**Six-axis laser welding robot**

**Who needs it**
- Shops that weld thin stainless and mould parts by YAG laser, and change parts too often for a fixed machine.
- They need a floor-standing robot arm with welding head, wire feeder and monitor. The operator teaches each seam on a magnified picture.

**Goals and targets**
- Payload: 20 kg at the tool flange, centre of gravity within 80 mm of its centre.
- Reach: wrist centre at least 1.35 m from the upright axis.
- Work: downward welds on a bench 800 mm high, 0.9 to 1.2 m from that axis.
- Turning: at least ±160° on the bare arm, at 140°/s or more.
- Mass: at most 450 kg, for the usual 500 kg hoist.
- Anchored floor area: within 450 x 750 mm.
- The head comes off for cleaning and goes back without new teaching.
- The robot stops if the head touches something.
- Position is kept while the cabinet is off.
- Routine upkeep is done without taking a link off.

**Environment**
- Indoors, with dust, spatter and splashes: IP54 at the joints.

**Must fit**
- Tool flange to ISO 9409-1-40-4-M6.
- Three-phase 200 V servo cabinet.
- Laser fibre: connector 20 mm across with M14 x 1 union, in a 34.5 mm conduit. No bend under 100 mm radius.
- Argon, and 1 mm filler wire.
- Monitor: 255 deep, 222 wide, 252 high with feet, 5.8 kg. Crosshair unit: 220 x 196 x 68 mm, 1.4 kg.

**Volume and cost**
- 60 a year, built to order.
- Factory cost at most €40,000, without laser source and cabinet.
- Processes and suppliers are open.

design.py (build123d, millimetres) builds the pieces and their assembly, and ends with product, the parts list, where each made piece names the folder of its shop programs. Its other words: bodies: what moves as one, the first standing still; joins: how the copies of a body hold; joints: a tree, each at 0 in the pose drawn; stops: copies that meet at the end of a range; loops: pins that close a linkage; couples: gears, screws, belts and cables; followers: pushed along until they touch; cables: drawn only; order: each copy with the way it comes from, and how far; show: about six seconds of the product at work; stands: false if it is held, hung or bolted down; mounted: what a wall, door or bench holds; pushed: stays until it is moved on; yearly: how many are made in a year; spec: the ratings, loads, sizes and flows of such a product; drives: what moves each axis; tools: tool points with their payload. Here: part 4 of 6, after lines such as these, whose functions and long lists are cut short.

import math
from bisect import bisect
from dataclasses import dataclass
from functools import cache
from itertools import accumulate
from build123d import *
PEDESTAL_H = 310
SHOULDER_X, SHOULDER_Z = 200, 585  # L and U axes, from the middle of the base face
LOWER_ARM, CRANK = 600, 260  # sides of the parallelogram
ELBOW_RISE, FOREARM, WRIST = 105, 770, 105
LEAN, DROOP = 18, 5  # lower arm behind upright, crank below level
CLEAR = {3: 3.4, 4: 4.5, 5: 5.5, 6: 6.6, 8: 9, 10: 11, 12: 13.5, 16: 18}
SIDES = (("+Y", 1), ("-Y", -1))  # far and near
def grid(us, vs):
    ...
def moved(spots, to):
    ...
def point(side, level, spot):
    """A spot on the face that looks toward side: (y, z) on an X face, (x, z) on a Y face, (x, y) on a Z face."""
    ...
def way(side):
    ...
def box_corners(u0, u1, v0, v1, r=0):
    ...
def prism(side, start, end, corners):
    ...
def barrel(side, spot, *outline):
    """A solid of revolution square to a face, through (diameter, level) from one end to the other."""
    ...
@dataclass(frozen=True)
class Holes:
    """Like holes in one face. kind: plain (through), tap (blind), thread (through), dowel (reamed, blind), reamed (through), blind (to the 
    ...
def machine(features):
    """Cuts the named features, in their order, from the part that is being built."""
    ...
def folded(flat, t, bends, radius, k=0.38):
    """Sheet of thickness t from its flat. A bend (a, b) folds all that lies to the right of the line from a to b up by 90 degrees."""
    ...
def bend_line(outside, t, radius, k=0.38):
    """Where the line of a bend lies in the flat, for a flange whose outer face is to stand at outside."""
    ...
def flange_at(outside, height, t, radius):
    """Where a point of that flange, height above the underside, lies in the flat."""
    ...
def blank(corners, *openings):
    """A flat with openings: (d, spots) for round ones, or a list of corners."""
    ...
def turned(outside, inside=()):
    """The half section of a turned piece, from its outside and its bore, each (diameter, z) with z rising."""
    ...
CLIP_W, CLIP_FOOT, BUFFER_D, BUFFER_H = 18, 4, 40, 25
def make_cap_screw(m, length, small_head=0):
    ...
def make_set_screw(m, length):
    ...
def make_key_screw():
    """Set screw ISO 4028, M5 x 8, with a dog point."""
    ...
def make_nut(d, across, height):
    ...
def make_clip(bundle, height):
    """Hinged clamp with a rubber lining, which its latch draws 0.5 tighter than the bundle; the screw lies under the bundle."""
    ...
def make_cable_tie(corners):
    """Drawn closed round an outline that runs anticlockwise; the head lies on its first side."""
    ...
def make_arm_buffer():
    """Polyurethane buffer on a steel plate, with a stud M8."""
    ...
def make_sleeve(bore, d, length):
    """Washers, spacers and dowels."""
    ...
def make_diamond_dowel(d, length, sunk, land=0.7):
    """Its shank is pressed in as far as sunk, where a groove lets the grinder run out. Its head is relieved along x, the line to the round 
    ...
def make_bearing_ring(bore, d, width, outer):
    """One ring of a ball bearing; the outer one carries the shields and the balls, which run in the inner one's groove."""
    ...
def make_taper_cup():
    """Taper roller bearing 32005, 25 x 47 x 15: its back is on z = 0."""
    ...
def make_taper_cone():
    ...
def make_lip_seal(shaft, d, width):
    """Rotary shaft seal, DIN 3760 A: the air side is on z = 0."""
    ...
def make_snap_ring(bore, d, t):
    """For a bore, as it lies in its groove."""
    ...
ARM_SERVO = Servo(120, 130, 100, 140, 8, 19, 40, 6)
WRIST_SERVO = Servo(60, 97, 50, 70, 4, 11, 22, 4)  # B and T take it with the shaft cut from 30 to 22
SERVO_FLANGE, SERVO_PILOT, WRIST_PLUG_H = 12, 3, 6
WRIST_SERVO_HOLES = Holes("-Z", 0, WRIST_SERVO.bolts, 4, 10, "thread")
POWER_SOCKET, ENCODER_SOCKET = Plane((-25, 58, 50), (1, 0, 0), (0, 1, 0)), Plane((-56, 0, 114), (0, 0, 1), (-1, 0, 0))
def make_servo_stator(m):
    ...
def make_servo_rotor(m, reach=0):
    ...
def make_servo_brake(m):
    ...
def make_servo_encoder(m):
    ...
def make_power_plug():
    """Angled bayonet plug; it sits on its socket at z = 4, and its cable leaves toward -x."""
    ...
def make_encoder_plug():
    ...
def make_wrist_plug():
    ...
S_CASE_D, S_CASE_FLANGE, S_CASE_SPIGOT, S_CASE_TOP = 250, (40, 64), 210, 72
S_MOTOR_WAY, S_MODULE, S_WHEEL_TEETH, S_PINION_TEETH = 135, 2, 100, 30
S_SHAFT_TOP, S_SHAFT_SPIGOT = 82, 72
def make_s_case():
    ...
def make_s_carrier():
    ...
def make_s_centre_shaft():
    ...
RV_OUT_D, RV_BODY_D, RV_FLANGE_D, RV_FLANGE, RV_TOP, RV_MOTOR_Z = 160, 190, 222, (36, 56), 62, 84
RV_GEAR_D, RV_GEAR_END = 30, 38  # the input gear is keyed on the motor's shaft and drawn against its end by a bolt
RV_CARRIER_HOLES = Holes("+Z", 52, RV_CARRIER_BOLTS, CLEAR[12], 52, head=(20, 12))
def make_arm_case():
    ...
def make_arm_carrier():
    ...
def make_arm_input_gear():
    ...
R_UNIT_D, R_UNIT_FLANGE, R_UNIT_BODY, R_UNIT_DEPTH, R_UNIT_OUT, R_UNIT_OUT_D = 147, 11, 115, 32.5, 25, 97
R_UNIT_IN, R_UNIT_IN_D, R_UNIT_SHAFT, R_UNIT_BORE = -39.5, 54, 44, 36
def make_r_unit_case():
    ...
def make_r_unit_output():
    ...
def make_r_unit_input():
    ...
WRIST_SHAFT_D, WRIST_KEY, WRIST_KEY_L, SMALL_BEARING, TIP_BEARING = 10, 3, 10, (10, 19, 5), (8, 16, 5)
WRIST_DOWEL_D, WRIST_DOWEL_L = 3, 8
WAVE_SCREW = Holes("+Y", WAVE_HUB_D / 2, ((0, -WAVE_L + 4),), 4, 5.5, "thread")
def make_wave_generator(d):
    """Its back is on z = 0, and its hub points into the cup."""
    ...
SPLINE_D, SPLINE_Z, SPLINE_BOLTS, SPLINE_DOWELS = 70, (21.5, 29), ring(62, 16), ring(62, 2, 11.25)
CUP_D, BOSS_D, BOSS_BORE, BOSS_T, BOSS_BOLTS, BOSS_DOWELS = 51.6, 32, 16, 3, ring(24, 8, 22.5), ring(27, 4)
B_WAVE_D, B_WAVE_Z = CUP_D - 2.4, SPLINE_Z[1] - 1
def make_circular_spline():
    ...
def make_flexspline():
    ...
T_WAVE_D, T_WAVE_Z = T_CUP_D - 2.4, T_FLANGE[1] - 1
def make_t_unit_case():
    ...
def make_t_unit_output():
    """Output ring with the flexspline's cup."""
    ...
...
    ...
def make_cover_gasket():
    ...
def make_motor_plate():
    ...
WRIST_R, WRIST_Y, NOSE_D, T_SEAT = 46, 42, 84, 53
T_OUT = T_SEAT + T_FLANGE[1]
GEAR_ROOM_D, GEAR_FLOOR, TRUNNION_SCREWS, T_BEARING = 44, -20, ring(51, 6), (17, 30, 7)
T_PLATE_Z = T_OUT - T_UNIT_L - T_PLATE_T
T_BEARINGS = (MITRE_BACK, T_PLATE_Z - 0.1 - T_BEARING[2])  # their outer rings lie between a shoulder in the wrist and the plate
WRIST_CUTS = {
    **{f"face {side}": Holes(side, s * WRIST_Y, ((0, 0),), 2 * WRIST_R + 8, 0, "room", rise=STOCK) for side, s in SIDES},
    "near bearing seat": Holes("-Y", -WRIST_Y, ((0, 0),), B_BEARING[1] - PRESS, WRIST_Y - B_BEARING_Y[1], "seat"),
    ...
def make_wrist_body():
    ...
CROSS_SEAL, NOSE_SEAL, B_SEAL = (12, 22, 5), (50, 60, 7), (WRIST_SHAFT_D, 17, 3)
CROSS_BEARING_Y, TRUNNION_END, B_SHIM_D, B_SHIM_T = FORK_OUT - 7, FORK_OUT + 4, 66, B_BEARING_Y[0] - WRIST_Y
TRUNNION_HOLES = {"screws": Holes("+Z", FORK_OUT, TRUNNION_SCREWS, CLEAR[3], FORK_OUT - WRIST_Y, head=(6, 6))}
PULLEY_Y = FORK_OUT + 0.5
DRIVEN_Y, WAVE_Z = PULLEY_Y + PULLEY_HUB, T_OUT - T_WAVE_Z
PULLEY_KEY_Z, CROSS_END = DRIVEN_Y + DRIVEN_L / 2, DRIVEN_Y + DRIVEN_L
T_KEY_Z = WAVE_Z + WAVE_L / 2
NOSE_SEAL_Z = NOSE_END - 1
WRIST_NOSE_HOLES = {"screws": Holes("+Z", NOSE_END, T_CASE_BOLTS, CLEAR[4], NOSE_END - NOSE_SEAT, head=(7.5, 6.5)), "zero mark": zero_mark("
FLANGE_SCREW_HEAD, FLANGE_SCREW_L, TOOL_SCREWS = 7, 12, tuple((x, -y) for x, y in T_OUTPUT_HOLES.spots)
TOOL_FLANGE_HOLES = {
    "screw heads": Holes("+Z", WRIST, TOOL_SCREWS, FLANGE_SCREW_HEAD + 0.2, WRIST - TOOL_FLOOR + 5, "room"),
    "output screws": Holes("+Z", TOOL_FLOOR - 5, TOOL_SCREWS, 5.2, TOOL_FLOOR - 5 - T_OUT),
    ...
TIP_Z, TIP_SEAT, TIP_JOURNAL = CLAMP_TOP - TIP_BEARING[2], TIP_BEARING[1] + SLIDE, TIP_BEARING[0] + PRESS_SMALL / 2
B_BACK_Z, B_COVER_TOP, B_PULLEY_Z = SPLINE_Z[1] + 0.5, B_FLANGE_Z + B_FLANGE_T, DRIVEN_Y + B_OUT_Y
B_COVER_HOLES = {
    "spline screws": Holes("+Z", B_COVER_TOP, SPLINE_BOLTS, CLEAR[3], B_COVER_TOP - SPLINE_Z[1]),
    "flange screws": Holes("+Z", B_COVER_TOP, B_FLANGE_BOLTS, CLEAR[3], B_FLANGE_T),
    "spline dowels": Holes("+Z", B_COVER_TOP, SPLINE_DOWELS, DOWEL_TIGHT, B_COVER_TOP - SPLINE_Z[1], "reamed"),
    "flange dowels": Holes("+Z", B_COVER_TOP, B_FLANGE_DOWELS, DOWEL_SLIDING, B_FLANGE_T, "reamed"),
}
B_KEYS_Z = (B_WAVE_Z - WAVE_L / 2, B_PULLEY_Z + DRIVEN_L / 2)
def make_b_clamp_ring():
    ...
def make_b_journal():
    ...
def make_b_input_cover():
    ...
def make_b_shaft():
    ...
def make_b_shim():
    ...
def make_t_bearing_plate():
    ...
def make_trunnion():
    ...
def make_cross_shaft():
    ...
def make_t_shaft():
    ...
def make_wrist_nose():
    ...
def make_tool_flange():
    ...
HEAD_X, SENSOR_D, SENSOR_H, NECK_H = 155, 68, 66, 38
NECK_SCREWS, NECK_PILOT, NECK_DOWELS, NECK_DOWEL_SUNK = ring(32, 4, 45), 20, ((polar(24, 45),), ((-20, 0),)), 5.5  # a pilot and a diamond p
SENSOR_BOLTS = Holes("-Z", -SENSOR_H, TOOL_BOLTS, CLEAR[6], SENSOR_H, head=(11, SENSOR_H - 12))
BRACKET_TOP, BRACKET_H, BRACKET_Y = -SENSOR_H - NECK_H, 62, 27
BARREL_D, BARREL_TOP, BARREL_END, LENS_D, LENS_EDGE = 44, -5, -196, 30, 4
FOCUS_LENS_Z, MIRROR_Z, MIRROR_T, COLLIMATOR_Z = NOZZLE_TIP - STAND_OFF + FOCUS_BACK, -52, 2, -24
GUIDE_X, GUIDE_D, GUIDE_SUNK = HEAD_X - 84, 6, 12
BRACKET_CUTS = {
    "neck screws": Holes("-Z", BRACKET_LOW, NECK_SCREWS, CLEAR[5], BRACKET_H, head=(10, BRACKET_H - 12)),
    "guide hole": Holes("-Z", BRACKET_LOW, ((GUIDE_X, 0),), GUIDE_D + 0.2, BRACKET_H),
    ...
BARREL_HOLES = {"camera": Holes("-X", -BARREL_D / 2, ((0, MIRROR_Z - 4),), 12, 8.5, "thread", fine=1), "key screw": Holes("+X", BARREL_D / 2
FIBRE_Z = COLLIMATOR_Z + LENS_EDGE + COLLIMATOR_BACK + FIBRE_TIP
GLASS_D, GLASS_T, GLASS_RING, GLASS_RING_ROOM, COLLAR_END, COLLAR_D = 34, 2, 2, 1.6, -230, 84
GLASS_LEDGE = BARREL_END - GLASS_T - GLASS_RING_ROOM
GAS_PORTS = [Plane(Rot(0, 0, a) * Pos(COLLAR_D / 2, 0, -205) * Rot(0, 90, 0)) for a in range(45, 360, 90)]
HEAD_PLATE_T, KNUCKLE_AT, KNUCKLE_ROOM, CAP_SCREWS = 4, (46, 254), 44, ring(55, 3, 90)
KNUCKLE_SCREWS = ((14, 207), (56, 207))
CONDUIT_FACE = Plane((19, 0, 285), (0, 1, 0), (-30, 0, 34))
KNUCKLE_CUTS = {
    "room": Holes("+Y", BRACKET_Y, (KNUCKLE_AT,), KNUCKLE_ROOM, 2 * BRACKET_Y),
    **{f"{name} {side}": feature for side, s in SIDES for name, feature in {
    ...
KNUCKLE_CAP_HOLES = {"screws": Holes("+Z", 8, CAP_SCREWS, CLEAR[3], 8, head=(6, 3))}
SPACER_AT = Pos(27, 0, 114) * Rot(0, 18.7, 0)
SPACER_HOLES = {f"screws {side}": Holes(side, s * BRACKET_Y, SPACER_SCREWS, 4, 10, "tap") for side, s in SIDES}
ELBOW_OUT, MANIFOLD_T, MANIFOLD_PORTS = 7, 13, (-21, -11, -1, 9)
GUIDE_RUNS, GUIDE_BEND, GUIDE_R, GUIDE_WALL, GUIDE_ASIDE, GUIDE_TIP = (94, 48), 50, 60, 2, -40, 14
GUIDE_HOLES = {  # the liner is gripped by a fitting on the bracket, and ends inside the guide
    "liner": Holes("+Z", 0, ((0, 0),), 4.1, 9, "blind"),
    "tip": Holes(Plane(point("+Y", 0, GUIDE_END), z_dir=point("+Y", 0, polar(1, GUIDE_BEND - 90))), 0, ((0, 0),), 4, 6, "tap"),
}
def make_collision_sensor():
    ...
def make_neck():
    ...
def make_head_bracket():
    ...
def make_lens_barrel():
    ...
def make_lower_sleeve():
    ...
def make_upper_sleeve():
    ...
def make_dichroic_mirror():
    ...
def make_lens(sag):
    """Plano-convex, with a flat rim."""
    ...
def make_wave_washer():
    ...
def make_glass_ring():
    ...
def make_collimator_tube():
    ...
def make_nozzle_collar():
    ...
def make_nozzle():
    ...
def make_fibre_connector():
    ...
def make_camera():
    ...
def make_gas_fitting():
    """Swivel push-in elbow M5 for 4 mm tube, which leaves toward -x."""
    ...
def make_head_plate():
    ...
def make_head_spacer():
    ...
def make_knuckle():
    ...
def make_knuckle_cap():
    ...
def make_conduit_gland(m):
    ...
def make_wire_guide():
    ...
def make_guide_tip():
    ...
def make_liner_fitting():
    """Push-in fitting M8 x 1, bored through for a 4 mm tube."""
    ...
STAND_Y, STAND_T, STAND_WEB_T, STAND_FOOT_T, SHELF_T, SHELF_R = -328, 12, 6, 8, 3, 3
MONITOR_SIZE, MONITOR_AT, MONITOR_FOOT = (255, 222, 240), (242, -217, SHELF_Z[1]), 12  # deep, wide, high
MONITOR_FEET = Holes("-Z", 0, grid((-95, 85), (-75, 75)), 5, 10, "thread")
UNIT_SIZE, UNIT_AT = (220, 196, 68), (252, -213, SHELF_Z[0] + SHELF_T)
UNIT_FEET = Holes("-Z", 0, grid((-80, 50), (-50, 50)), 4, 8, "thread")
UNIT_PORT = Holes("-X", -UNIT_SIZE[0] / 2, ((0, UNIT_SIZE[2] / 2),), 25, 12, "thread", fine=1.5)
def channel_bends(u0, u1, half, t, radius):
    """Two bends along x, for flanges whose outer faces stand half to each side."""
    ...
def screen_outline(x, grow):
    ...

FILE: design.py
def make_monitor():
    deep, wide, high = MONITOR_SIZE
    front, top = deep / 2, MONITOR_FOOT + high
    with BuildPart() as monitor:
        add(prism("+X", -front, front, box_corners(-wide / 2, wide / 2, MONITOR_FOOT, top, 5)))
        chamfer(monitor.faces().sort_by(Axis.X)[-1].edges(), 2)
        add(prism("+X", front - 26, front - 25, box_corners(-wide, wide, 0, 2 * top)) - prism("+X", front - 26, front - 25, box_corners(1 - wide / 2, wide / 2 - 1, MONITOR_FOOT + 1, top - 1, 4)), mode=Mode.SUBTRACT)  # joint of the bezel
        loft([screen_outline(front - 18, 0), screen_outline(front, 11)], ruled=True, mode=Mode.SUBTRACT)
        add(prism("+X", front - 1, front, box_corners(-98, 98, MONITOR_FOOT + 12, MONITOR_FOOT + 46, 2)), mode=Mode.SUBTRACT)  # flap over the controls
        add([prism("+X", front - 1, front + 2, box_corners(y - 9, y + 9, MONITOR_FOOT + 25, MONITOR_FOOT + 33, 1)) for y in (-78, 78)])
        add(prism("+Z", top - 8, top, box_corners(-25, 5, -55, 55, 6)), mode=Mode.SUBTRACT)  # grip
        add([prism("+Z", top - 2, top, box_corners(x, x + 3, -70, 70)) for x in range(-105, -50, 9)], mode=Mode.SUBTRACT)  # vents
        add([barrel("+Y", (front - 42, z), (8, s * wide / 2), (6, s * (wide / 2 + 2))) for z in (MONITOR_FOOT + 28, top - 16) for _, s in SIDES])
        add([barrel("+Z", spot, (18, 0), (22, MONITOR_FOOT)) for spot in MONITOR_FEET.spots])
        machine({"feet": MONITOR_FEET})
    return monitor.part


def make_monitor_screen():
    front, bulge = MONITOR_SIZE[0] / 2, 700
    with BuildPart() as screen:
        extrude(screen_outline(front - 18, -0.2), 14, dir=(1, 0, 0))
        with Locations((front - 6 - bulge, 0, 153)):
            Sphere(bulge, rotation=(0, 0, 180), mode=Mode.INTERSECT)
    return screen.part


def make_crosshair_unit():
    deep, wide, high = UNIT_SIZE
    with BuildPart() as unit:
        add([prism("+X", -deep / 2, deep / 2 - 3, box_corners(2 - wide / 2, wide / 2 - 2, 0, high - 2, 3)), prism("+X", deep / 2 - 3, deep / 2, box_corners(-wide / 2, wide / 2, 1, high, 2))])
        add([barrel("+X", (-72, 24), (8, deep / 2), (8, deep / 2 + 2), (3, deep / 2 + 2), (4, deep / 2 + 10)), barrel("+X", (-72, 40), (5, deep / 2), (4, deep / 2 + 2))])  # toggle switch and pilot lamp
        machine({"feet": UNIT_FEET, "port": UNIT_PORT})
    return unit.part


UNIT_KEYS = [(y, 32) for y in range(-54, 30, 16)]


def make_unit_key():
    with BuildPart() as key:
        revolve(turned([(10, 0), (10, 5), (8, 6)]), Axis.Z)
    return key.part


def make_unit_switch():
    with BuildPart() as switch:
        add(prism("+X", 0, 5, box_corners(-6, 6, -11, 11, 1)))
    return switch.part


# ---------------------------------------------------------------- Feeder tray and valve box (in the frame of the tray's top)
TRAY_BOX, BOX_T, BOX_R = (2, 250, -122, 132), 2, 2
BOX_L, BOX_W, BOX_H, BOX_AT, BOX_SKIRT = 222, 86, 124, (116, -77), 3
BOX_BOLTS = tuple((u - BOX_AT[0], v - BOX_AT[1]) for u, v in TRAY_BOLTS if v < 0)
BOX_SCREW_Z, BOX_SCREWS_X, BOX_TAB = 14, (-80, 80), 24
VALVE_AT, VALVE_H, VALVE_PORT, GAS_IN, GAS_OUT = (0, -12), 70, 22, (-54, -12), (54, -12)
GROMMET_Z, GROMMET_D, SIGNAL_Z, GAS_ELBOW = 40, 20, 92, (22, 17)  # the elbow's outlet: ahead of its thread, and under the box
MAINS_X, CONTROL_X, WELD_NUT_H = -50, -14, 3.5  # the inlets of 100 V and of 24 V
EARTH_STUD, STUD_FOOT, STUD_L = (-66, 24), 0.8, 10  # in tub and cover, masked when they are painted
VALVE_FEET = Holes("-Z", 0, grid((-12, 12), (0,)), 4, 8, "thread")
FEEDER_AT = (205, 88)
FEEDER_FEET = Holes("-Z", 0, grid((-40, 30), (-26, 26)), 6, 12, "thread")
FEEDER_PORT = Holes("+X", 110, ((0, 34),), 16, 15, "thread", fine=1.5)
CONDUIT_D, CONDUIT_Y, CONDUIT_Z, CLIP_SPOTS = 34, -8, 30, (30, 165)
LIP_X, LIP_H, LIP_FOOT, LIP_R, LIP_SCREWS = -10, 116, 42, 5, grid((26,), (-26, 26))  # the hose bracket, under the tray in line with the box
TRAY_HOLES = {"clips": Holes("+Z", TRAY_T, grid(CLIP_SPOTS, (CONDUIT_Y,)), 5, TRAY_T, "thread")}
LIP_HOLES = {"gland": Holes("-X", LIP_X, ((0, GROMMET_Z + 2 * TRAY_T),), 25, TRAY_T, "thread", fine=1.5), "screws": Holes("+Z", TRAY_T, LIP_SCREWS, 5, TRAY_T, "thread")}
LIP_BENDS = [((-bend_line(-LIP_X, TRAY_T, LIP_R), BOX_W / 2), (-bend_line(-LIP_X, TRAY_T, LIP_R), -BOX_W / 2))]


def feeder_tray_flat():
    return blank(box_corners(*TRAY_BOX, 8), (CLEAR[8], TRAY_BOLTS), (CLEAR[5], moved(LIP_SCREWS, (0, BOX_AT[1]))), (CLEAR[6], moved(FEEDER_FEET.spots, FEEDER_AT)), (9, moved(moved(VALVE_FEET.spots, VALVE_AT), BOX_AT)), (GROMMET_D + 10, moved((GAS_IN, GAS_OUT), BOX_AT)))


def make_feeder_tray():
    with BuildPart() as tray:
        extrude(feeder_tray_flat(), TRAY_T, dir=(0, 0, 1))
        machine(TRAY_HOLES)
    return tray.part


def hose_bracket_flat():
    return blank(box_corners(-flange_at(-LIP_X, LIP_H, TRAY_T, LIP_R), LIP_FOOT, -BOX_W / 2, BOX_W / 2, 6))


def make_hose_bracket():
    with BuildPart() as bracket:
        add(folded(hose_bracket_flat(), TRAY_T, LIP_BENDS, LIP_R))
        machine(LIP_HOLES)
    return bracket.part


TUB_W, TUB_H = BOX_W - 2 * BOX_T, BOX_H - BOX_T - 1
TUB_END = bend_line(BOX_L / 2, BOX_T, BOX_R)
TUB_HALF = (BOX_L / 2 - 7, TUB_W / 2 - 4.5)  # half the lengths of its side and end flanges
TUB_BENDS = [((TUB_END, -TUB_HALF[1]), (TUB_END, TUB_HALF[1])), ((-TUB_END, TUB_HALF[1]), (-TUB_END, -TUB_HALF[1])), *channel_bends(-TUB_HALF[0], TUB_HALF[0], TUB_W / 2, BOX_T, BOX_R)[::-1]]
COVER_BENDS = channel_bends(-BOX_L / 2, BOX_L / 2, BOX_W / 2, BOX_T, BOX_R)[:1]


def box_tub_flat():
    """Both ends and the far side stand full height; the cover is the near side and the top."""
    (a, b), end = TUB_HALF, flange_at(BOX_L / 2, TUB_H, BOX_T, BOX_R)
    quarter = lambda sy: [(end, b, 2), (a, b), (a, flange_at(TUB_W / 2, TUB_H if sy > 0 else BOX_TAB, BOX_T, BOX_R), 2)]
    outline = [(sx * c[0], sy * c[1], *c[2:]) for sx, sy in ((1, 1), (-1, 1), (-1, -1), (1, -1)) for c in quarter(sy)[::sx * sy]]
    grommet, signal = (flange_at(BOX_L / 2, z, BOX_T, BOX_R) for z in (GROMMET_Z, SIGNAL_Z))
    supply, screw = (flange_at(TUB_W / 2, z, BOX_T, BOX_R) for z in (SIGNAL_Z, BOX_SCREW_Z))
    return blank(outline, (CLEAR[4], grid(BOX_SCREWS_X, (-screw,))), (CLEAR[8], BOX_BOLTS), (CLEAR[5], moved(LIP_SCREWS, (-BOX_AT[0], 0))), (CLEAR[4], moved(VALVE_FEET.spots, VALVE_AT)),
                 (GROMMET_D, ((grommet, 0), GAS_IN)), (20.2, ((-grommet, 0), (MAINS_X, supply))), (14.2, ((signal, 0), (CONTROL_X, supply), GAS_OUT)))


def make_box_tub():
    with BuildPart() as tub:
        add(folded(box_tub_flat(), BOX_T, TUB_BENDS, BOX_R))
    return tub.part


def box_cover_flat():
    """It is drawn upside down: its top is the base."""
    edge, screws = (flange_at(BOX_W / 2, BOX_H - z, BOX_T, BOX_R) for z in (BOX_SKIRT, BOX_SCREW_Z))
    return blank(box_corners(-BOX_L / 2, BOX_L / 2, -TUB_W / 2, edge, 2), (CLEAR[4], grid(BOX_SCREWS_X, (screws,))))


def make_box_cover():
    with BuildPart() as cover:
        add(folded(box_cover_flat(), BOX_T, COVER_BENDS, BOX_R))
    return cover.part


def make_weld_nut():
    """DIN 929, M4."""
    with BuildPart() as nut:
        with BuildSketch():
            RegularPolygon(4.5, 6, major_radius=False)
            Circle(2, mode=Mode.SUBTRACT)
        extrude(amount=WELD_NUT_H)
    return nut.part


def make_earth_stud():
    """Weld stud M4 for earth leads; the lug lies on its wide flange."""
    with BuildPart() as stud:
        revolve(turned([(10, 0), (10, STUD_FOOT), (4, STUD_FOOT), (4, STUD_L - 0.4), (3.2, STUD_L)]), Axis.Z)
    return stud.part


def make_gas_elbow():
    """Bulkhead elbow for 4 mm tube, which leaves toward +x."""
    reach, drop = GAS_ELBOW
    with BuildPart() as elbow:
        revolve(turned([(14, -8), (14, 0), (13, 0), (13, drop + 6), (11, drop + 7)]), Axis.Z)
        with BuildSketch():
            RegularPolygon(8.5, 6, major_radius=False)
        extrude(amount=7)
        add(barrel("+X", (0, drop), (9, 0), (9, 11), (12, 11), (12, reach - 2), (9, reach)))
        add([barrel("+Z", (0, 0), (4, -8), (4, drop + 3)), barrel("+X", (0, drop), (4, -2.5), (4, reach))], mode=Mode.SUBTRACT)
    return elbow.part


def make_grommet():
    with BuildPart() as grommet:
        revolve(turned([(25, -2), (25, 0), (GROMMET_D, 0), (GROMMET_D, BOX_T), (25, BOX_T), (24, BOX_T + 2)], [(15, -2), (15, BOX_T + 2)]), Axis.Z)
    return grommet.part


def make_signal_plug():
    """Round plug on its panel socket."""
    with BuildPart() as plug:
        revolve(turned([(14, -10), (14, 0), (26, 0), (26, 6), (32, 6), (32, 26), (28, 28), (28, 52), (14, 62)]), Axis.Z)
    return plug.part


def make_control_plug():
    """Round coupler on its panel inlet."""
    with BuildPart() as plug:
        revolve(turned([(14, -10), (14, 0), (20, 0), (20, 5), (22, 5), (22, 22), (19, 24), (19, 44), (11, 52)]), Axis.Z)
    return plug.part


def make_mains_plug():
    """Round coupler on its panel inlet."""
    with BuildPart() as plug:
        revolve(turned([(20, -10), (20, 0), (30, 0), (30, 4), (24, 4), (24, 9), (27, 9), (27, 26), (23, 28), (23, 52), (13, 62)]), Axis.Z)
    return plug.part


def make_gas_valve():
    with BuildPart() as valve:
        add([prism("+Z", 0, 32, box_corners(-20, 20, -13, 13, 2)), prism("+Z", 32, VALVE_H, box_corners(-15, 15, -15, 15, 4)), barrel("+X", (0, VALVE_PORT), (12, -32), (12, 32))])
        add([barrel("+X", (0, VALVE_PORT), (6, -32), (6, -18)), barrel("+X", (0, VALVE_PORT), (4, 18), (4, 32))], mode=Mode.SUBTRACT)
        machine({"feet": VALVE_FEET})
    return valve.part


def make_wire_feeder():
    """Roll housing with its motor on the far side, and the pressure arm with its knob."""
    with BuildPart() as feeder:
        add(prism("+Y", -38, 38, [(-56, 0), (110, 0, 6), (110, 80, 30), (30, 132, 50), (-56, 140, 24)]))
        fillet(feeder.faces().sort_by(Axis.Y)[0].edges(), 4)
        add([barrel("+Y", (0, 84), (60, -46), (68, -38)), barrel("+Y", (0, 84), (16, -52), (16, -46)), barrel("+Y", (-10, 70), (76, 38), (76, 100), (66, 106))])
        add(barrel("+Z", (84, -8), (12, 80), (12, 100), (18, 100), (18, 122), (10, 122), (10, 132)))
        with BuildSketch(Plane.XY.offset(132)):
            with Locations((84, -8)):
                Circle(15)
                with PolarLocations(14, 5):
                    Circle(6)
        extrude(amount=18)
        machine({"feet": FEEDER_FEET, "port": FEEDER_PORT})
    return feeder.part

def make_feeder_outlet():
    with BuildPart() as outlet:
        revolve(turned([(16, -12), (16, 0), (50, 0), (50, 14), (40, 16), (40, 44), (26, 48), (26, 66), (14, 72), (12, 86)], [(3, -12), (3, 86)]), Axis.Z)
    return outlet.part


# ---------------------------------------------------------------- Where the pieces sit
def on_side(side, level, spot=(0, 0)):
    """A frame on a Y face, with z pointing out of it."""
    return Plane(point(side, level, spot), (1, 0, 0), way(side)).location


def diamond_seat(side, level, spot, partner):
    """The frame of a diamond pin, with x toward the round dowel or pilot that it works with."""
    return Plane(point(side, level, spot), point(side, level, partner) - point(side, level, spot), way(side)).location


def along_x(x, y=0, z=0):
    return Plane((x, y, z), (0, 1, 0), (1, 0, 0)).location


FLIP = Rot(180, 0, 0)
BASE = Pos(0, 0, PEDESTAL_H)
SHOULDER_AT = BASE * Pos(SHOULDER_X, 0, SHOULDER_Z)
ARM_AT, CRANK_AT = SHOULDER_AT * Rot(0, -90 - LEAN, 0), SHOULDER_AT * Rot(0, 180 - DROOP, 0)
ELBOW = Pos((ARM_AT * Pos(LOWER_ARM, 0, 0)).position)
ROD_AT = Pos((CRANK_AT * Pos(CRANK, 0, 0)).position) * Rot(0, -90 - LEAN, 0)
TAIL_AT = ELBOW * Pos(TAIL[0], 0, TAIL[1])
CENTRE = ELBOW * Pos(FOREARM, 0, ELBOW_RISE)
DOWN, ACROSS = CENTRE * FLIP, CENTRE * on_side("+Y", 0)
TOOL = CENTRE * Pos(0, 0, -WRIST)
HEAD = TOOL * Pos(HEAD_X, 0, 0)
TRAY = ELBOW * TRAY_TOP.location
BOX = TRAY * Pos(*BOX_AT, 0)
FEEDER = TRAY * Pos(*FEEDER_AT, 0)

PLATE_AT = BASE * Plane((DUCT_X, 0, 0), (0, -1, 0), (-1, 0, 0)).location
SOCKETS_AT = [PLATE_AT * Pos(x, y, PLATE_T) for x, y in SOCKET_SPOTS]
BATTERY_LID_AT = PLATE_AT * Pos(*BOARD_SPOT, PLATE_T)
BOARD_AT, EARTH_AT = BATTERY_LID_AT * Pos(0, 0, -BOARD_STAND) * FLIP, PLATE_AT * Pos(*EARTH_SPOT, 0) * FLIP
DIAMOND_AT = BASE * diamond_seat("+Z", -DOWEL_SUNK, BASE_DOWELS[1], BASE_DOWELS[0])
DOG_AT = BASE * Pos(*DOG_PIVOT, DOG_Z)
TRUNK_BRACKET_AT = BASE * on_side("-Y", -TRUNK_RISE, (0, TRUNK_CLAMP_Z))
TRUNK_CLAMPS = [BASE * Pos(*TRUNK_POST, TRUNK_Z + TRUNK_RISE) * Rot(0, 0, COIL_START + 90) * FLIP, TRUNK_BRACKET_AT * Rot(0, 0, 90) * FLIP]  # base, turret
HARNESS_CLAMPS = [ARM_AT * Pos(*HARNESS_SPOT, HARNESS_Z), BASE * LOOP_PAD.location]  # lower arm, turret
BUFFERS_AT = [ARM_AT * ARM_BUFFER.location, BASE * CRANK_BUFFER.location, BASE * ROD_BUFFER.location]
S_UNIT = BASE * Pos(0, 0, S_SEAT)
S_CENTRE = S_UNIT * Rot(0, 0, S_MOTOR_WAY)
S_MESH = Rot(0, 0, S_MOTOR_WAY + 180 / S_PINION_TEETH)
S_PINION_AT = BASE * Pos(*S_MOTOR, S_PINION_Z) * S_MESH
ARM_UNITS = [SHOULDER_AT * on_side(side, s * ARM_FACE_Y) for side, s in SIDES]  # L, U
CARRIERS = [link * on_side(side, s * ARM_FACE_Y) for link, (side, s) in zip((ARM_AT, CRANK_AT), SIDES)]
S_MOTOR_AT = BASE * Pos(*S_MOTOR, PAD_Z)
ARM_MOTORS = [S_MOTOR_AT, *(unit * Pos(0, 0, RV_MOTOR_Z) for unit in ARM_UNITS)]  # S, L, U
PIVOTS = ((ARM_AT * Pos(LOWER_ARM, 0, 0), LUG_Y), (CRANK_AT * Pos(CRANK, 0, 0), EYE_Y), (TAIL_AT, EYE_Y))  # elbow, rod foot, rod head
SHIMS_AT, PINS_AT, BEARINGS_AT, PIVOT_SEALS_AT = ([at * on_side(side, s * (y + out)) for at, y in PIVOTS for side, s in SIDES] for out in (PIN_FORK, PIN_FORK + SHIM_T, -PIVOT_SEAT, 0))
R_LINE = ELBOW * along_x(0, *R_AXIS)
R_UNIT = R_LINE * Pos(0, 0, R_SEAT_X)
R_PULLEY_AT = R_UNIT * Pos(0, 0, R_UNIT_IN)
R_BELT_AT = R_PULLEY_AT * Pos(R_OFFSET, 0, -PULLEY_FACE / 2) * Rot(0, 0, 180)
R_PLATE_AT = R_LINE * Pos(R_OFFSET, 0, R_MOTOR_X)
R_COVER_AT = ELBOW * on_side("-Y", R_COVER_Y)
SIDE_DIAMOND_AT = ELBOW * diamond_seat("+Y", SIDE_FACE_Y - SIDE_DOWEL_SUNK, SIDE_DOWELS[1], SIDE_DOWELS[0])
B_UNIT, T_UNIT = CENTRE * on_side("-Y", B_OUT_Y), CENTRE * Pos(0, 0, -T_OUT)
BELT_SIDES = SIDES[::-1]  # B near, T far
MOTOR_PLATES = [CENTRE * on_side(side, s * MOTOR_Y, (-BELT_SPAN[side], 0)) for side, s in BELT_SIDES]
WRIST_MOTORS = [R_PLATE_AT * FLIP, *(plate * FLIP for plate in MOTOR_PLATES)]  # R, B, T
UPRIGHT = [Rot(0, 0, 90 + 90 * s) for _, s in BELT_SIDES]  # turns a pulley's set screw to the top
MOTOR_PULLEYS = [R_PULLEY_AT * Pos(R_OFFSET, 0, -PULLEY_FACE / 2 - BELT_LINE), *(plate * Pos(0, 0, PULLEY_Y - MOTOR_Y) * turn for plate, turn in zip(MOTOR_PLATES, UPRIGHT))]  # R, B, T
PULLEYS = [CENTRE * on_side(side, s * DRIVEN_Y) * turn for (side, s), turn in zip(BELT_SIDES, UPRIGHT)]
BELTS = [plate * Pos(0, 0, PULLEY_Y - MOTOR_Y + BELT_LINE) for plate in MOTOR_PLATES]
CROSS_AT, T_SHAFT_AT = ACROSS * UPRIGHT[1], DOWN * Rot(0, 0, 180 / MITRE_TEETH)
B_SHAFT_AT = B_UNIT * UPRIGHT[0]
WAVES_AT = [B_SHAFT_AT * Pos(0, 0, B_WAVE_Z), T_SHAFT_AT * Pos(0, 0, WAVE_Z) * FLIP]  # B, T
KEYS_AT = [shaft * Pos(0, 0, z) for shaft, levels in ((CROSS_AT, (MITRE_KEY_Z, PULLEY_KEY_Z)), (T_SHAFT_AT, (MITRE_KEY_Z, T_KEY_Z)), (B_SHAFT_AT, B_KEYS_Z)) for z in levels]
CROSS_BEARINGS = [ACROSS * Pos(0, 0, z) for z in (MITRE_BACK, CROSS_BEARING_Y)]
B_BEARINGS_AT = [CENTRE * on_side(side, s * y) for (side, s), y in zip(SIDES, B_BEARING_Y)]
B_TIP_AT, B_BACK_AT, T_BEARINGS_AT = B_UNIT * Pos(0, 0, TIP_Z), B_UNIT * Pos(0, 0, B_BACK_Z), [DOWN * Pos(0, 0, z) for z in T_BEARINGS]
WRIST_DOWELS_AT = [B_UNIT * Pos(*spot, z) for spots, z in ((BOSS_DOWELS, BOSS_T - WRIST_DOWEL_L), (SPLINE_DOWELS, SPLINE_Z[1] - 4), (B_FLANGE_DOWELS, B_FLANGE_Z - 4.5)) for spot in spots]  # wrist, cover, forearm
HARNESS_TIE = [(-FORK_OUT, TIE_Z - 0.65), (-FORK_OUT, 0.65 - TIE_Z), (-40, 0.65 - TIE_Z, 3), (-40, TIE_Z - 0.65, 3)]
GASKETS = [CENTRE * on_side(side, s * FORK_OUT) for side, s in BELT_SIDES]
COVERS = [at * Pos(0, 0, GASKET_T - GASKET_SQUEEZE) for at in GASKETS]
SENSOR_AT = TOOL * Rot(0, 0, -90)
NECK_DOWELS_AT = [TOOL * diamond_seat("+Z", -SENSOR_H - NECK_DOWEL_SUNK, *NECK_DOWELS[0], (0, 0)), TOOL * diamond_seat("-Z", BRACKET_TOP + NECK_DOWEL_SUNK, *NECK_DOWELS[1], (0, 0))]
CAPS_AT = [HEAD * on_side(side, s * BRACKET_Y, KNUCKLE_AT) * Rot(0, 0, 90 + 90 * s) for side, s in SIDES]
LAMP_AT = HEAD * along_x(KNUCKLE_CUTS["lamp"].level, 0, KNUCKLE_AT[1])
CAMERA_AT = HEAD * BARREL_HOLES["camera"].places()[0]
LINER_AT = TOOL * Pos(GUIDE_X, 0, BRACKET_TOP)
GUIDE_AT = LINER_AT * Pos(0, 0, -GUIDE_SUNK) * Rot(0, 0, GUIDE_ASIDE)
MONITOR, UNIT = BASE * Pos(MONITOR_AT), BASE * Pos(UNIT_AT)
CLIPS_AT = [TRAY * Pos(u, CONDUIT_Y, 0) for u in CLIP_SPOTS]
OUTLET_AT = FEEDER * FEEDER_PORT.places()[0]
LIP_AT = TRAY * Pos(0, BOX_AT[1], -2 * TRAY_T)
GROMMETS_AT = [BOX * along_x(BOX_L / 2 - BOX_T, 0, GROMMET_Z), BOX * Pos(*GAS_IN, 0)]
BOX_GLAND_AT, GAS_ELBOW_AT = BOX * along_x(BOX_T - BOX_L / 2, 0, GROMMET_Z), BOX * Pos(*GAS_OUT, 0) * FLIP
STUDS_AT = [BOX * Pos(*EARTH_STUD, BOX_T), BOX * Pos(*EARTH_STUD, BOX_H - BOX_T) * FLIP]  # tub, cover
BOX_LUGS = [stud * Pos(0, 0, STUD_FOOT + k * LUG_T) for stud, k in zip((STUDS_AT[0], *STUDS_AT), (0, 1, 0))]
SIGNAL_AT = BOX * along_x(BOX_L / 2, 0, SIGNAL_Z)
MAINS_AT, CONTROL_AT = (BOX * on_side("+Y", TUB_W / 2, (x, SIGNAL_Z)) for x in (MAINS_X, CONTROL_X))
WELD_NUTS_AT = [BOX * on_side("+Y", BOX_T - TUB_W / 2, (x, BOX_SCREW_Z)) for x in BOX_SCREWS_X]
DISTRIBUTOR_AT = HEAD * on_side("+Y", BRACKET_Y + HEAD_PLATE_T, KNUCKLE_SCREWS[0])
MANIFOLD_AT = HEAD * on_side("-Y", -BRACKET_Y - HEAD_PLATE_T, KNUCKLE_SCREWS[0])


def seats(frame, holes, lift=0):
    return [frame * place for place in holes.places(lift)]


def turned_over(frame, holes, lift):
    """Screws that enter from the far end of their holes."""
    return [seat * FLIP for seat in seats(frame, holes, -lift)]


NIPPLES_AT, VENTS_AT = zip(seats(BASE, TURRET_CUTS["nipple"]), *(seats(unit, MOTOR_BASE_HOLES["nipple"]) for unit in ARM_UNITS), seats(CENTRE, WRIST_CUTS["nipple"]))
UNIONS_AT = [PLATE_AT * Pos(*AIR_SPOT, PLATE_T), *seats(ELBOW, HOUSING_CUTS["outlet"])]
GLANDS_AT = [HEAD * CONDUIT_FACE.location, *seats(LIP_AT, LIP_HOLES["gland"]), *seats(UNIT, UNIT_PORT)]
TIP_AT, PLUG_AT = seats(GUIDE_AT, GUIDE_HOLES["tip"])[0], seats(ARM_AT, LOWER_ARM_CUTS["plug"])[0]

# Each row of screws: thread, length, places. Those of the reducers are of class 12.9. All screws, set screws and plugs go in with medium thread locker, which also seals those of the grease rooms;
# the flanges of these rooms are laid in liquid gasket
SCREWS = {
    "base": (16, 40, seats(BASE, BASE_CUTS["foot bolts"], 3)),
    "stop bush": (16, 40, seats(BASE, TURRET_CUTS["stop bush"], STOP_BUSH_L)),
    "S carrier": (12, 40, turned_over(BASE, BASE_CUTS["carrier bolts"], 20)),
    "S case": (10, 40, seats(BASE, TURRET_CUTS["case bolts"], S_CASE_FLANGE[1] - S_CASE_FLANGE[0])),
    "S wheel": (6, 16, seats(S_CENTRE * Pos(0, 0, S_SHAFT_TOP), S_WHEEL_HOLES["screws"])),
    "connector plate": (5, 12, seats(BASE, BASE_CUTS["plate screws"], PLATE_T)),
    "sockets": (4, 8, seats(PLATE_AT, PLATE_HOLES["sockets"], 4)),
    "earth": (4, 6, [EARTH_AT * Pos(0, 0, LUG_T)]),
    "board": (3, 16, [BOARD_AT * Pos(u, v, BOARD_T) for u, v in BOARD_HOLES]),
    "battery lid": (4, 10, seats(PLATE_AT, PLATE_HOLES["battery lid"], PLATE_T)),
    **{f"{axis} motor": (8, length, [at * Pos(*spot, SERVO_FLANGE) for spot in ARM_SERVO.bolts]) for axis, length, at in zip("SLU", (25, 22, 22), ARM_MOTORS)},
    **{f"{axis} gear": (6, 20, [at * Pos(0, 0, RV_GEAR_END) * FLIP]) for axis, at in zip("LU", ARM_UNITS)},
    **{f"{axis} carrier": (12, 60, seats(at, RV_CARRIER_HOLES)) for axis, at in zip("LU", CARRIERS)},
    **{f"{axis} case": (8, 50, seats(at, MOTOR_BASE_HOLES["case bolts"])) for axis, at in zip("LU", ARM_UNITS)},
    **{f"pin {k + 1}": (6, 20, seats(at, PIVOT_PIN_HOLES["screws"])) for k, at in enumerate(PINS_AT)},
    "R case": (5, 20, seats(ELBOW, HOUSING_CUTS["reducer bolts"], R_UNIT_FLANGE)),
    "R pulley": (4, 16, seats(R_PULLEY_AT, R_PULLEY_HOLES)),
    "R output": (5, 20, seats(R_LINE, R_FLANGE_HOLES["output screws"])),
    "R motor": (4, 16, seats(WRIST_MOTORS[0], WRIST_SERVO_HOLES, R_PLATE_T)),
    "R block": (5, 16, seats(R_COVER_AT, R_BLOCK_HOLES["cover screws"])),
    "R plate": (5, 20, seats(R_COVER_AT, R_BLOCK_HOLES["clamp screws"], R_PLATE_T + 1)),
    "R cover": (5, 14, seats(ELBOW, HOUSING_CUTS["cover screws"], R_COVER_T)),
    "R lid": (4, 8, seats(R_COVER_AT, R_COVER_HOLES["lid screws"], R_LID_T + GASKET_T - GASKET_SQUEEZE)),
    "forearm": (8, 25, turned_over(CENTRE, FOREARM_CUTS["flange bolts"], FLANGE_T)),
    "B case": (3, 12, seats(CENTRE, FOREARM_CUTS["reducer screws"], B_FLANGE_T)),
    "B spline": (3, 20, seats(B_UNIT, B_COVER_HOLES["spline screws"])),
    "B output": (5, 16, turned_over(CENTRE, WRIST_CUTS["output screws"], GEAR_FLOOR - B_OUT_Y)),
    "trunnion": (3, 16, seats(ACROSS, TRUNNION_HOLES["screws"])),
    "nose": (4, 50, seats(DOWN, WRIST_NOSE_HOLES["screws"])),
    **{f"{axis} motor": (4, 10, seats(at, WRIST_SERVO_HOLES, MOTOR_PLATE_T)) for axis, at in zip("BT", WRIST_MOTORS[1:])},
    **{f"{axis} plate": (4, 10, [at * Pos(*spot, MOTOR_PLATE_T) for spot in MOTOR_PLATE_SCREWS]) for axis, at in zip("BT", MOTOR_PLATES)},
    **{f"{axis} cover": (4, 22, seats(at, COVER_CUTS["screws"])) for axis, at in zip("BT", COVERS)},
    "sensor": (6, 20, seats(SENSOR_AT, SENSOR_BOLTS)),
    "neck": (5, 60, seats(TOOL, BRACKET_CUTS["neck screws"])),
    "clamp": (5, 20, seats(TOOL, BRACKET_CUTS["clamp screws"])),
    **{f"head plate {side}": (5, 12, seats(TOOL, BRACKET_CUTS[f"plate screws {side}"], HEAD_PLATE_T)) for side, _ in SIDES},
    **{f"knuckle {side}": (4, 12, seats(HEAD, KNUCKLE_CUTS[f"plate screws {side}"], HEAD_PLATE_T)[1:] + seats(HEAD * SPACER_AT, SPACER_HOLES[f"screws {side}"], HEAD_PLATE_T)) for side, _ in SIDES},
    "manifold": (4, 25, [MANIFOLD_AT * Pos(0, 0, MANIFOLD_T)]),
    "distributor": (4, 25, [DISTRIBUTOR_AT * Pos(0, 0, MANIFOLD_T)]),
    **{f"cap {side}": (3, 10, seats(at, KNUCKLE_CAP_HOLES["screws"])) for (side, _), at in zip(SIDES, CAPS_AT)},
    "stand": (8, 20, seats(BASE, TURRET_CUTS["stand bolts"], STAND_FOOT_T)),
    "monitor": (5, 12, seats(MONITOR, MONITOR_FEET, SHELF_T)),
    "unit": (4, 10, seats(UNIT, UNIT_FEET, SHELF_T)),
    "tray": (8, 16, [TRAY * Pos(u, v, BOX_T * (v < 0)) for u, v in TRAY_BOLTS]),
    "valve": (4, 8, seats(BOX * Pos(*VALVE_AT, BOX_T), VALVE_FEET, BOX_T)),
    "feeder": (6, 12, seats(FEEDER, FEEDER_FEET, TRAY_T)),
    "hose bracket": (5, 12, seats(LIP_AT, LIP_HOLES["screws"], TRAY_T + BOX_T)),
    "clips": (5, 10, [at * Pos(0, 0, CLIP_FOOT) for at in CLIPS_AT]),
    **{f"{link} clamp": (5, length, [at * Pos(0, 0, CLIP_FOOT)]) for link, length, at in zip(("base", "tube", "arm", "cheek"), (12, 8, 12, 12), TRUNK_CLAMPS + HARNESS_CLAMPS)},
    "harness bracket": (5, 12, seats(BASE, TURRET_HOLES["bracket screws"], TRUNK_BRACKET_T)),
    "box": (4, 8, [BOX * on_side("-Y", -BOX_W / 2, (x, BOX_SCREW_Z)) for x in BOX_SCREWS_X]),
}
SET_SCREWS = [*(seat for frames, holes, sunk in ((MOTOR_PULLEYS, MOTOR_PULLEY_SCREW, 0.5), (PULLEYS, PULLEY_SCREW, 1), ((CROSS_AT, T_SHAFT_AT), MITRE_SCREW, 0)) for at in frames for seat in seats(at, holes, -sunk)),
              *seats(TOOL, BRACKET_CUTS["guide screw"]), *(seat for at in WAVES_AT for seat in seats(at, WAVE_SCREW))]


def screw_copies(m, length):
    return [at * make_cap_screw(m, length) for row in SCREWS.values() if row[:2] == (m, length) for at in row[2]]


def bearing(size, outer, places):
    return [at * make_bearing_ring(*size, outer) for at in places]


def each(piece, places):
    return [at * piece for at in places]


if __name__ == "__main__":
    assembly = Compound(children=[
        Pos(0, 0, 0) * make_floor_plate(),  # Floor plate-1
        Pos(0, 0, PEDESTAL_PLATE) * make_column(),  # Column-1
        Pos(0, 0, PEDESTAL_H - TOP_PLATE_T) * make_top_plate(),  # Top plate-1
        *each(make_anchor_bolt(), [Pos(*spot, PEDESTAL_PLATE) for spot in ANCHORS]),  # Anchor bolt
        BASE * Pos(*BASE_DOWELS[0], -DOWEL_SUNK) * make_sleeve(0, 8, 30),  # Base dowel-1
        DIAMOND_AT * make_diamond_pin(),  # Base diamond pin-1
        BASE * make_base(),  # Base-1
        DOG_AT * make_stop_dog(),  # Stop dog-1
        DOG_AT * make_dog_screw(),  # Dog screw-1
        *each(make_clip(TRUNK_D, TRUNK_RISE), TRUNK_CLAMPS),  # Trunk clamp
        *each(make_sleeve(17, 30, 3), seats(BASE, BASE_CUTS["foot bolts"])),  # Washer M16
        PLATE_AT * make_connector_plate(),  # Connector plate-1
        SOCKETS_AT[0] * make_base_socket(),  # Base socket-1
        SOCKETS_AT[0] * make_base_plug(),  # Base plug-1
        SOCKETS_AT[1] * make_base_socket(),  # Base signal socket-1
        SOCKETS_AT[1] * make_base_plug(),  # Base signal plug-1
        *each(make_air_union(), UNIONS_AT),  # Air union
        *each(make_nut(14, 17, 4), [PLATE_AT * Pos(*AIR_SPOT, -4), *(at * Pos(0, 0, -BOX_T - 4) for at in (SIGNAL_AT, CONTROL_AT, GAS_ELBOW_AT))]),  # Panel nut
        *each(make_sleeve(4.3, 9, LUG_T), [EARTH_AT, *BOX_LUGS]),  # Earth lug
        BATTERY_LID_AT * make_battery_lid(),  # Battery lid-1
        BOARD_AT * make_battery_board(),  # Battery board-1
        *each(make_sleeve(3.2, 6, BOARD_STAND), [BOARD_AT * Pos(u, v, -BOARD_STAND) for u, v in BOARD_HOLES]),  # Board spacer
        BASE * Pos(0, 0, S_SEAT - 20) * make_s_cable_tube(),  # S cable tube-1
        S_UNIT * make_s_carrier(),  # S reducer carrier-1
        S_UNIT * make_s_case(),  # S reducer case-1
        S_CENTRE * make_s_centre_shaft(),  # S reducer centre shaft-1
        S_CENTRE * Pos(0, 0, S_SHAFT_TOP) * make_s_wheel(),  # S wheel-1
        S_PINION_AT * make_s_pinion(),  # S pinion-1
        S_PINION_AT * S_PINION_HOLES["set screw"].places()[0] * make_set_screw(6, 8),  # Set screw M6x8-1
        BASE * make_turret(),  # Turret-1
        BASE * Pos(0, 0, S_SEAL_Z) * FLIP * make_lip_seal(S_TUBE_D, 80, 8),  # S lip seal-1
        BASE * Pos(0, 0, PAD_Z) * make_tube_hood(),  # Tube hood-1
        BASE * STOP_FACE.location * make_stop_pad(),  # Stop pad-1
        *each(make_arm_buffer(), BUFFERS_AT),  # Arm buffer
        BASE * Pos(*STOP_BUSH, RING_Z - STOP_BUSH_L) * make_sleeve(17, STOP_BUSH_D, STOP_BUSH_L),  # Stop bush-1
        TRUNK_BRACKET_AT * make_harness_bracket(),  # Harness bracket-1
        *each(make_servo_stator(ARM_SERVO), ARM_MOTORS),  # Arm motor stator
        *each(make_servo_rotor(ARM_SERVO), [S_MOTOR_AT * S_MESH, *ARM_MOTORS[1:]]),  # Arm motor rotor
        *each(make_servo_brake(ARM_SERVO), ARM_MOTORS),  # Arm motor brake
        *each(make_servo_encoder(ARM_SERVO), ARM_MOTORS),  # Arm motor encoder
        *each(make_power_plug(), [at * POWER_SOCKET.location for at in ARM_MOTORS]),  # Power plug
        *each(make_encoder_plug(), [at * ENCODER_SOCKET.location for at in ARM_MOTORS]),  # Encoder plug
        *each(make_arm_case(), ARM_UNITS),  # Arm reducer case
        *each(make_arm_carrier(), CARRIERS),  # Arm reducer carrier
        *each(make_arm_input_gear(), ARM_UNITS),  # Arm reducer input gear
        *each(make_motor_base(), ARM_UNITS),  # Motor base

        *each(make_lip_seal(30, 47, 7), [at * Pos(0, 0, MOTOR_SEAL_Z + 7) * FLIP for at in ARM_UNITS]),  # Input lip seal
        ARM_AT * make_lower_arm(),  # Lower arm-1
        PLUG_AT * make_hub_plug(),  # Hub plug-1
        *each(make_clip(HARNESS_D, HARNESS_RISE), HARNESS_CLAMPS),  # Harness clamp
        *each(make_grease_nipple(), NIPPLES_AT),  # Grease nipple
        *each(make_set_screw(6, 8), VENTS_AT),  # Vent plug
        CRANK_AT * make_crank(),  # Crank-1
        ROD_AT * make_link_rod(),  # Link rod-1
        *each(make_pivot_pin(), PINS_AT),  # Pivot pin
        *each(make_taper_cup(), BEARINGS_AT),  # Pivot bearing cup
        *each(make_taper_cone(), BEARINGS_AT),  # Pivot bearing cone
        *each(make_pivot_shim(), SHIMS_AT),  # Pivot shim
        *each(make_lip_seal(PIN_D, PIVOT_SEAT_D, 7), [at * FLIP for at in PIVOT_SEALS_AT]),  # Pivot lip seal
        ELBOW * make_elbow_housing(),  # Elbow housing-1
        seats(ELBOW, HOUSING_CUTS["socket"])[0] * make_user_socket(),  # User socket-1
        seats(ELBOW, HOUSING_CUTS["gland"])[0] * make_cable_gland(32, 12, 36, 12, 16.5),  # Harness gland-1
        R_COVER_AT * make_r_cover(),  # R cover-1
        R_COVER_AT * Pos(0, 0, -GASKET_T) * make_r_lid_gasket(),  # R lid gasket-1
        R_COVER_AT * Pos(0, 0, GASKET_SQUEEZE - GASKET_T) * make_r_belt_lid(),  # R belt lid-1
        seats(ELBOW, HOUSING_CUTS["cover dowels"], -SIDE_DOWEL_SUNK)[0] * make_sleeve(0, 5, 14),  # Dowel-1
        SIDE_DIAMOND_AT * make_diamond_dowel(5, 14, SIDE_DOWEL_SUNK),  # Cover diamond pin-1
        R_PLATE_AT * make_r_motor_plate(),  # R motor plate-1
        R_COVER_AT * make_r_clamp_block(),  # R clamp block-1
        *each(make_sleeve(5.3, 10, 1), seats(R_COVER_AT, R_BLOCK_HOLES["clamp screws"], R_PLATE_T)),  # Washer M5
        R_PULLEY_AT * make_r_pulley(),  # R pulley-1
        R_BELT_AT * make_belt(R_OFFSET, R_TEETH),  # R belt-1
        R_UNIT * make_r_unit_case(),  # R reducer case-1
        R_UNIT * make_r_unit_output(),  # R reducer output-1
        R_UNIT * make_r_unit_input(),  # R reducer input-1
        R_LINE * make_r_flange(),  # R flange-1
        R_LINE * make_r_cable_tube(),  # R cable tube-1
        *each(make_servo_stator(WRIST_SERVO), WRIST_MOTORS),  # Wrist motor stator
        WRIST_MOTORS[0] * make_servo_rotor(WRIST_SERVO, R_SHAFT_L),  # R motor rotor-1
        *each(make_servo_rotor(WRIST_SERVO), [at * turn * FLIP for at, turn in zip(MOTOR_PLATES, UPRIGHT)]),  # Wrist motor rotor
        *each(make_servo_brake(WRIST_SERVO), WRIST_MOTORS),  # Wrist motor brake
        *each(make_servo_encoder(WRIST_SERVO), WRIST_MOTORS),  # Wrist motor encoder
        *each(make_wrist_plug(), [at * Pos(0, 0, WRIST_SERVO.length) for at in WRIST_MOTORS]),  # Wrist motor plug
        CENTRE * make_forearm(),  # Forearm-1
        CENTRE * along_x(TIE_X) * make_cable_tie(HARNESS_TIE),  # Harness tie-1
        *each(make_motor_plate(), MOTOR_PLATES),  # Motor plate
        *each(make_motor_pulley(), MOTOR_PULLEYS),  # Motor pulley
        *each(make_pulley(), PULLEYS),  # Pulley
        BELTS[0] * make_belt(BELT_SPAN["-Y"], DRIVEN_TEETH),  # B belt-1
        BELTS[1] * make_belt(BELT_SPAN["+Y"], DRIVEN_TEETH),  # T belt-1
        *each(make_cover_gasket(), GASKETS),  # Cover gasket
        *each(make_side_cover(), COVERS),  # Side cover
        B_UNIT * make_circular_spline(),  # B reducer case-1
        B_UNIT * make_flexspline(),  # B reducer output-1
        WAVES_AT[0] * make_wave_generator(B_WAVE_D),  # B wave generator-1
        B_UNIT * make_b_clamp_ring(),  # B clamp ring-1
        B_UNIT * make_b_journal(),  # B journal-1
        B_UNIT * make_b_input_cover(),  # B input cover-1
        B_SHAFT_AT * make_b_shaft(),  # B shaft-1
        B_UNIT * Pos(0, 0, B_PULLEY_Z - 1) * FLIP * make_lip_seal(*B_SEAL),  # B lip seal-1
        *bearing(TIP_BEARING, False, [B_TIP_AT]),  # B tip bearing inner ring
        *bearing(TIP_BEARING, True, [B_TIP_AT]),  # B tip bearing outer ring
        *bearing(SMALL_BEARING, False, [B_BACK_AT]),  # B input bearing inner ring
        *bearing(SMALL_BEARING, True, [B_BACK_AT]),  # B input bearing outer ring
        *each(make_sleeve(0, WRIST_DOWEL_D, WRIST_DOWEL_L), WRIST_DOWELS_AT),  # Wrist dowel
        CENTRE * make_wrist_body(),  # Wrist body-1
        *bearing(B_BEARING, False, B_BEARINGS_AT),  # B bearing inner ring
        *bearing(B_BEARING, True, B_BEARINGS_AT),  # B bearing outer ring
        ACROSS * Pos(0, 0, WRIST_Y) * make_b_shim(),  # B shim-1
        ACROSS * Pos(0, 0, SNAP_Y) * make_snap_ring(*SNAP_RING),  # B snap ring-1
        ACROSS * make_trunnion(),  # Trunnion-1
        *bearing(SMALL_BEARING, False, CROSS_BEARINGS),  # Cross bearing inner ring
        *bearing(SMALL_BEARING, True, CROSS_BEARINGS),  # Cross bearing outer ring
        CROSS_AT * make_cross_shaft(),  # Cross shaft-1
        ACROSS * Pos(0, 0, TRUNNION_END - 0.5) * FLIP * make_lip_seal(*CROSS_SEAL),  # Cross lip seal-1
        *each(make_mitre_gear(), [CROSS_AT, T_SHAFT_AT]),  # Mitre gear
        *each(make_wrist_key(), KEYS_AT),  # Key
        T_SHAFT_AT * make_t_shaft(),  # T shaft-1
        *bearing(T_BEARING, False, T_BEARINGS_AT),  # T bearing inner ring
        *bearing(T_BEARING, True, T_BEARINGS_AT),  # T bearing outer ring
        DOWN * Pos(0, 0, T_PLATE_Z) * make_t_bearing_plate(),  # T bearing plate-1
        T_UNIT * make_t_unit_case(),  # T reducer case-1
        T_UNIT * make_t_unit_output(),  # T reducer output-1
        WAVES_AT[1] * make_wave_generator(T_WAVE_D),  # T wave generator-1
        DOWN * make_wrist_nose(),  # Wrist nose-1
        *each(make_cap_screw(5, FLANGE_SCREW_L, FLANGE_SCREW_HEAD), seats(DOWN, TOOL_FLANGE_HOLES["output screws"])),  # Flange screw
        DOWN * Pos(0, 0, NOSE_SEAL_Z) * FLIP * make_lip_seal(*NOSE_SEAL),  # Nose lip seal-1
        DOWN * make_tool_flange(),  # Tool flange-1
        *each(make_set_screw(4, 5), SET_SCREWS),  # Set screw M4x5
        SENSOR_AT * make_collision_sensor(),  # Collision sensor-1
        TOOL * make_neck(),  # Neck-1
        *each(make_diamond_dowel(4, 10, NECK_DOWEL_SUNK), NECK_DOWELS_AT),  # Neck dowel
        TOOL * make_head_bracket(),  # Head bracket-1
        HEAD * make_lens_barrel(),  # Lens barrel-1
        HEAD * Pos(0, 0, FOCUS_LENS_Z) * make_lens(0.8),  # Focusing lens-1
        HEAD * make_lower_sleeve(),  # Lower sleeve-1
        seats(HEAD, BARREL_HOLES["key screw"], -0.5)[0] * make_key_screw(),  # Key screw-1
        HEAD * make_dichroic_mirror(),  # Dichroic mirror-1
        HEAD * make_upper_sleeve(),  # Upper sleeve-1
        HEAD * Pos(0, 0, COLLIMATOR_Z + LENS_EDGE) * FLIP * make_lens(2.2),  # Collimating lens-1
        HEAD * Pos(0, 0, COLLIMATOR_Z + LENS_EDGE) * make_wave_washer(),  # Wave washer-1
        HEAD * make_collimator_tube(),  # Collimator tube-1
        HEAD * Pos(0, 0, FIBRE_Z) * make_fibre_connector(),  # Fibre connector-1
        CAMERA_AT * make_camera(),  # Camera-1
        HEAD * Pos(0, 0, BARREL_END - GLASS_T) * make_sleeve(0, GLASS_D, GLASS_T),  # Cover glass-1
        HEAD * Pos(0, 0, GLASS_LEDGE + GLASS_RING_ROOM / 2) * make_glass_ring(),  # Glass ring-1
        HEAD * make_nozzle_collar(),  # Nozzle collar-1
        HEAD * make_nozzle(),  # Nozzle-1
        *each(make_gas_fitting(), [HEAD * port.location for port in GAS_PORTS]),  # Gas fitting
        GUIDE_AT * make_wire_guide(),  # Wire guide-1
        TIP_AT * make_guide_tip(),  # Guide tip-1
        LINER_AT * make_liner_fitting(),  # Liner fitting-1
        *each(make_head_plate(), [HEAD * on_side("-Y", y) for y in (BRACKET_Y + HEAD_PLATE_T, -BRACKET_Y)]),  # Head plate
        HEAD * SPACER_AT * make_head_spacer(),  # Head spacer-1
        HEAD * make_knuckle(),  # Knuckle-1
        *each(make_knuckle_cap(), CAPS_AT),  # Knuckle cap
        GLANDS_AT[0] * make_conduit_gland(32),  # Fibre gland-1
        *each(make_conduit_gland(25), GLANDS_AT[1:]),  # Conduit gland
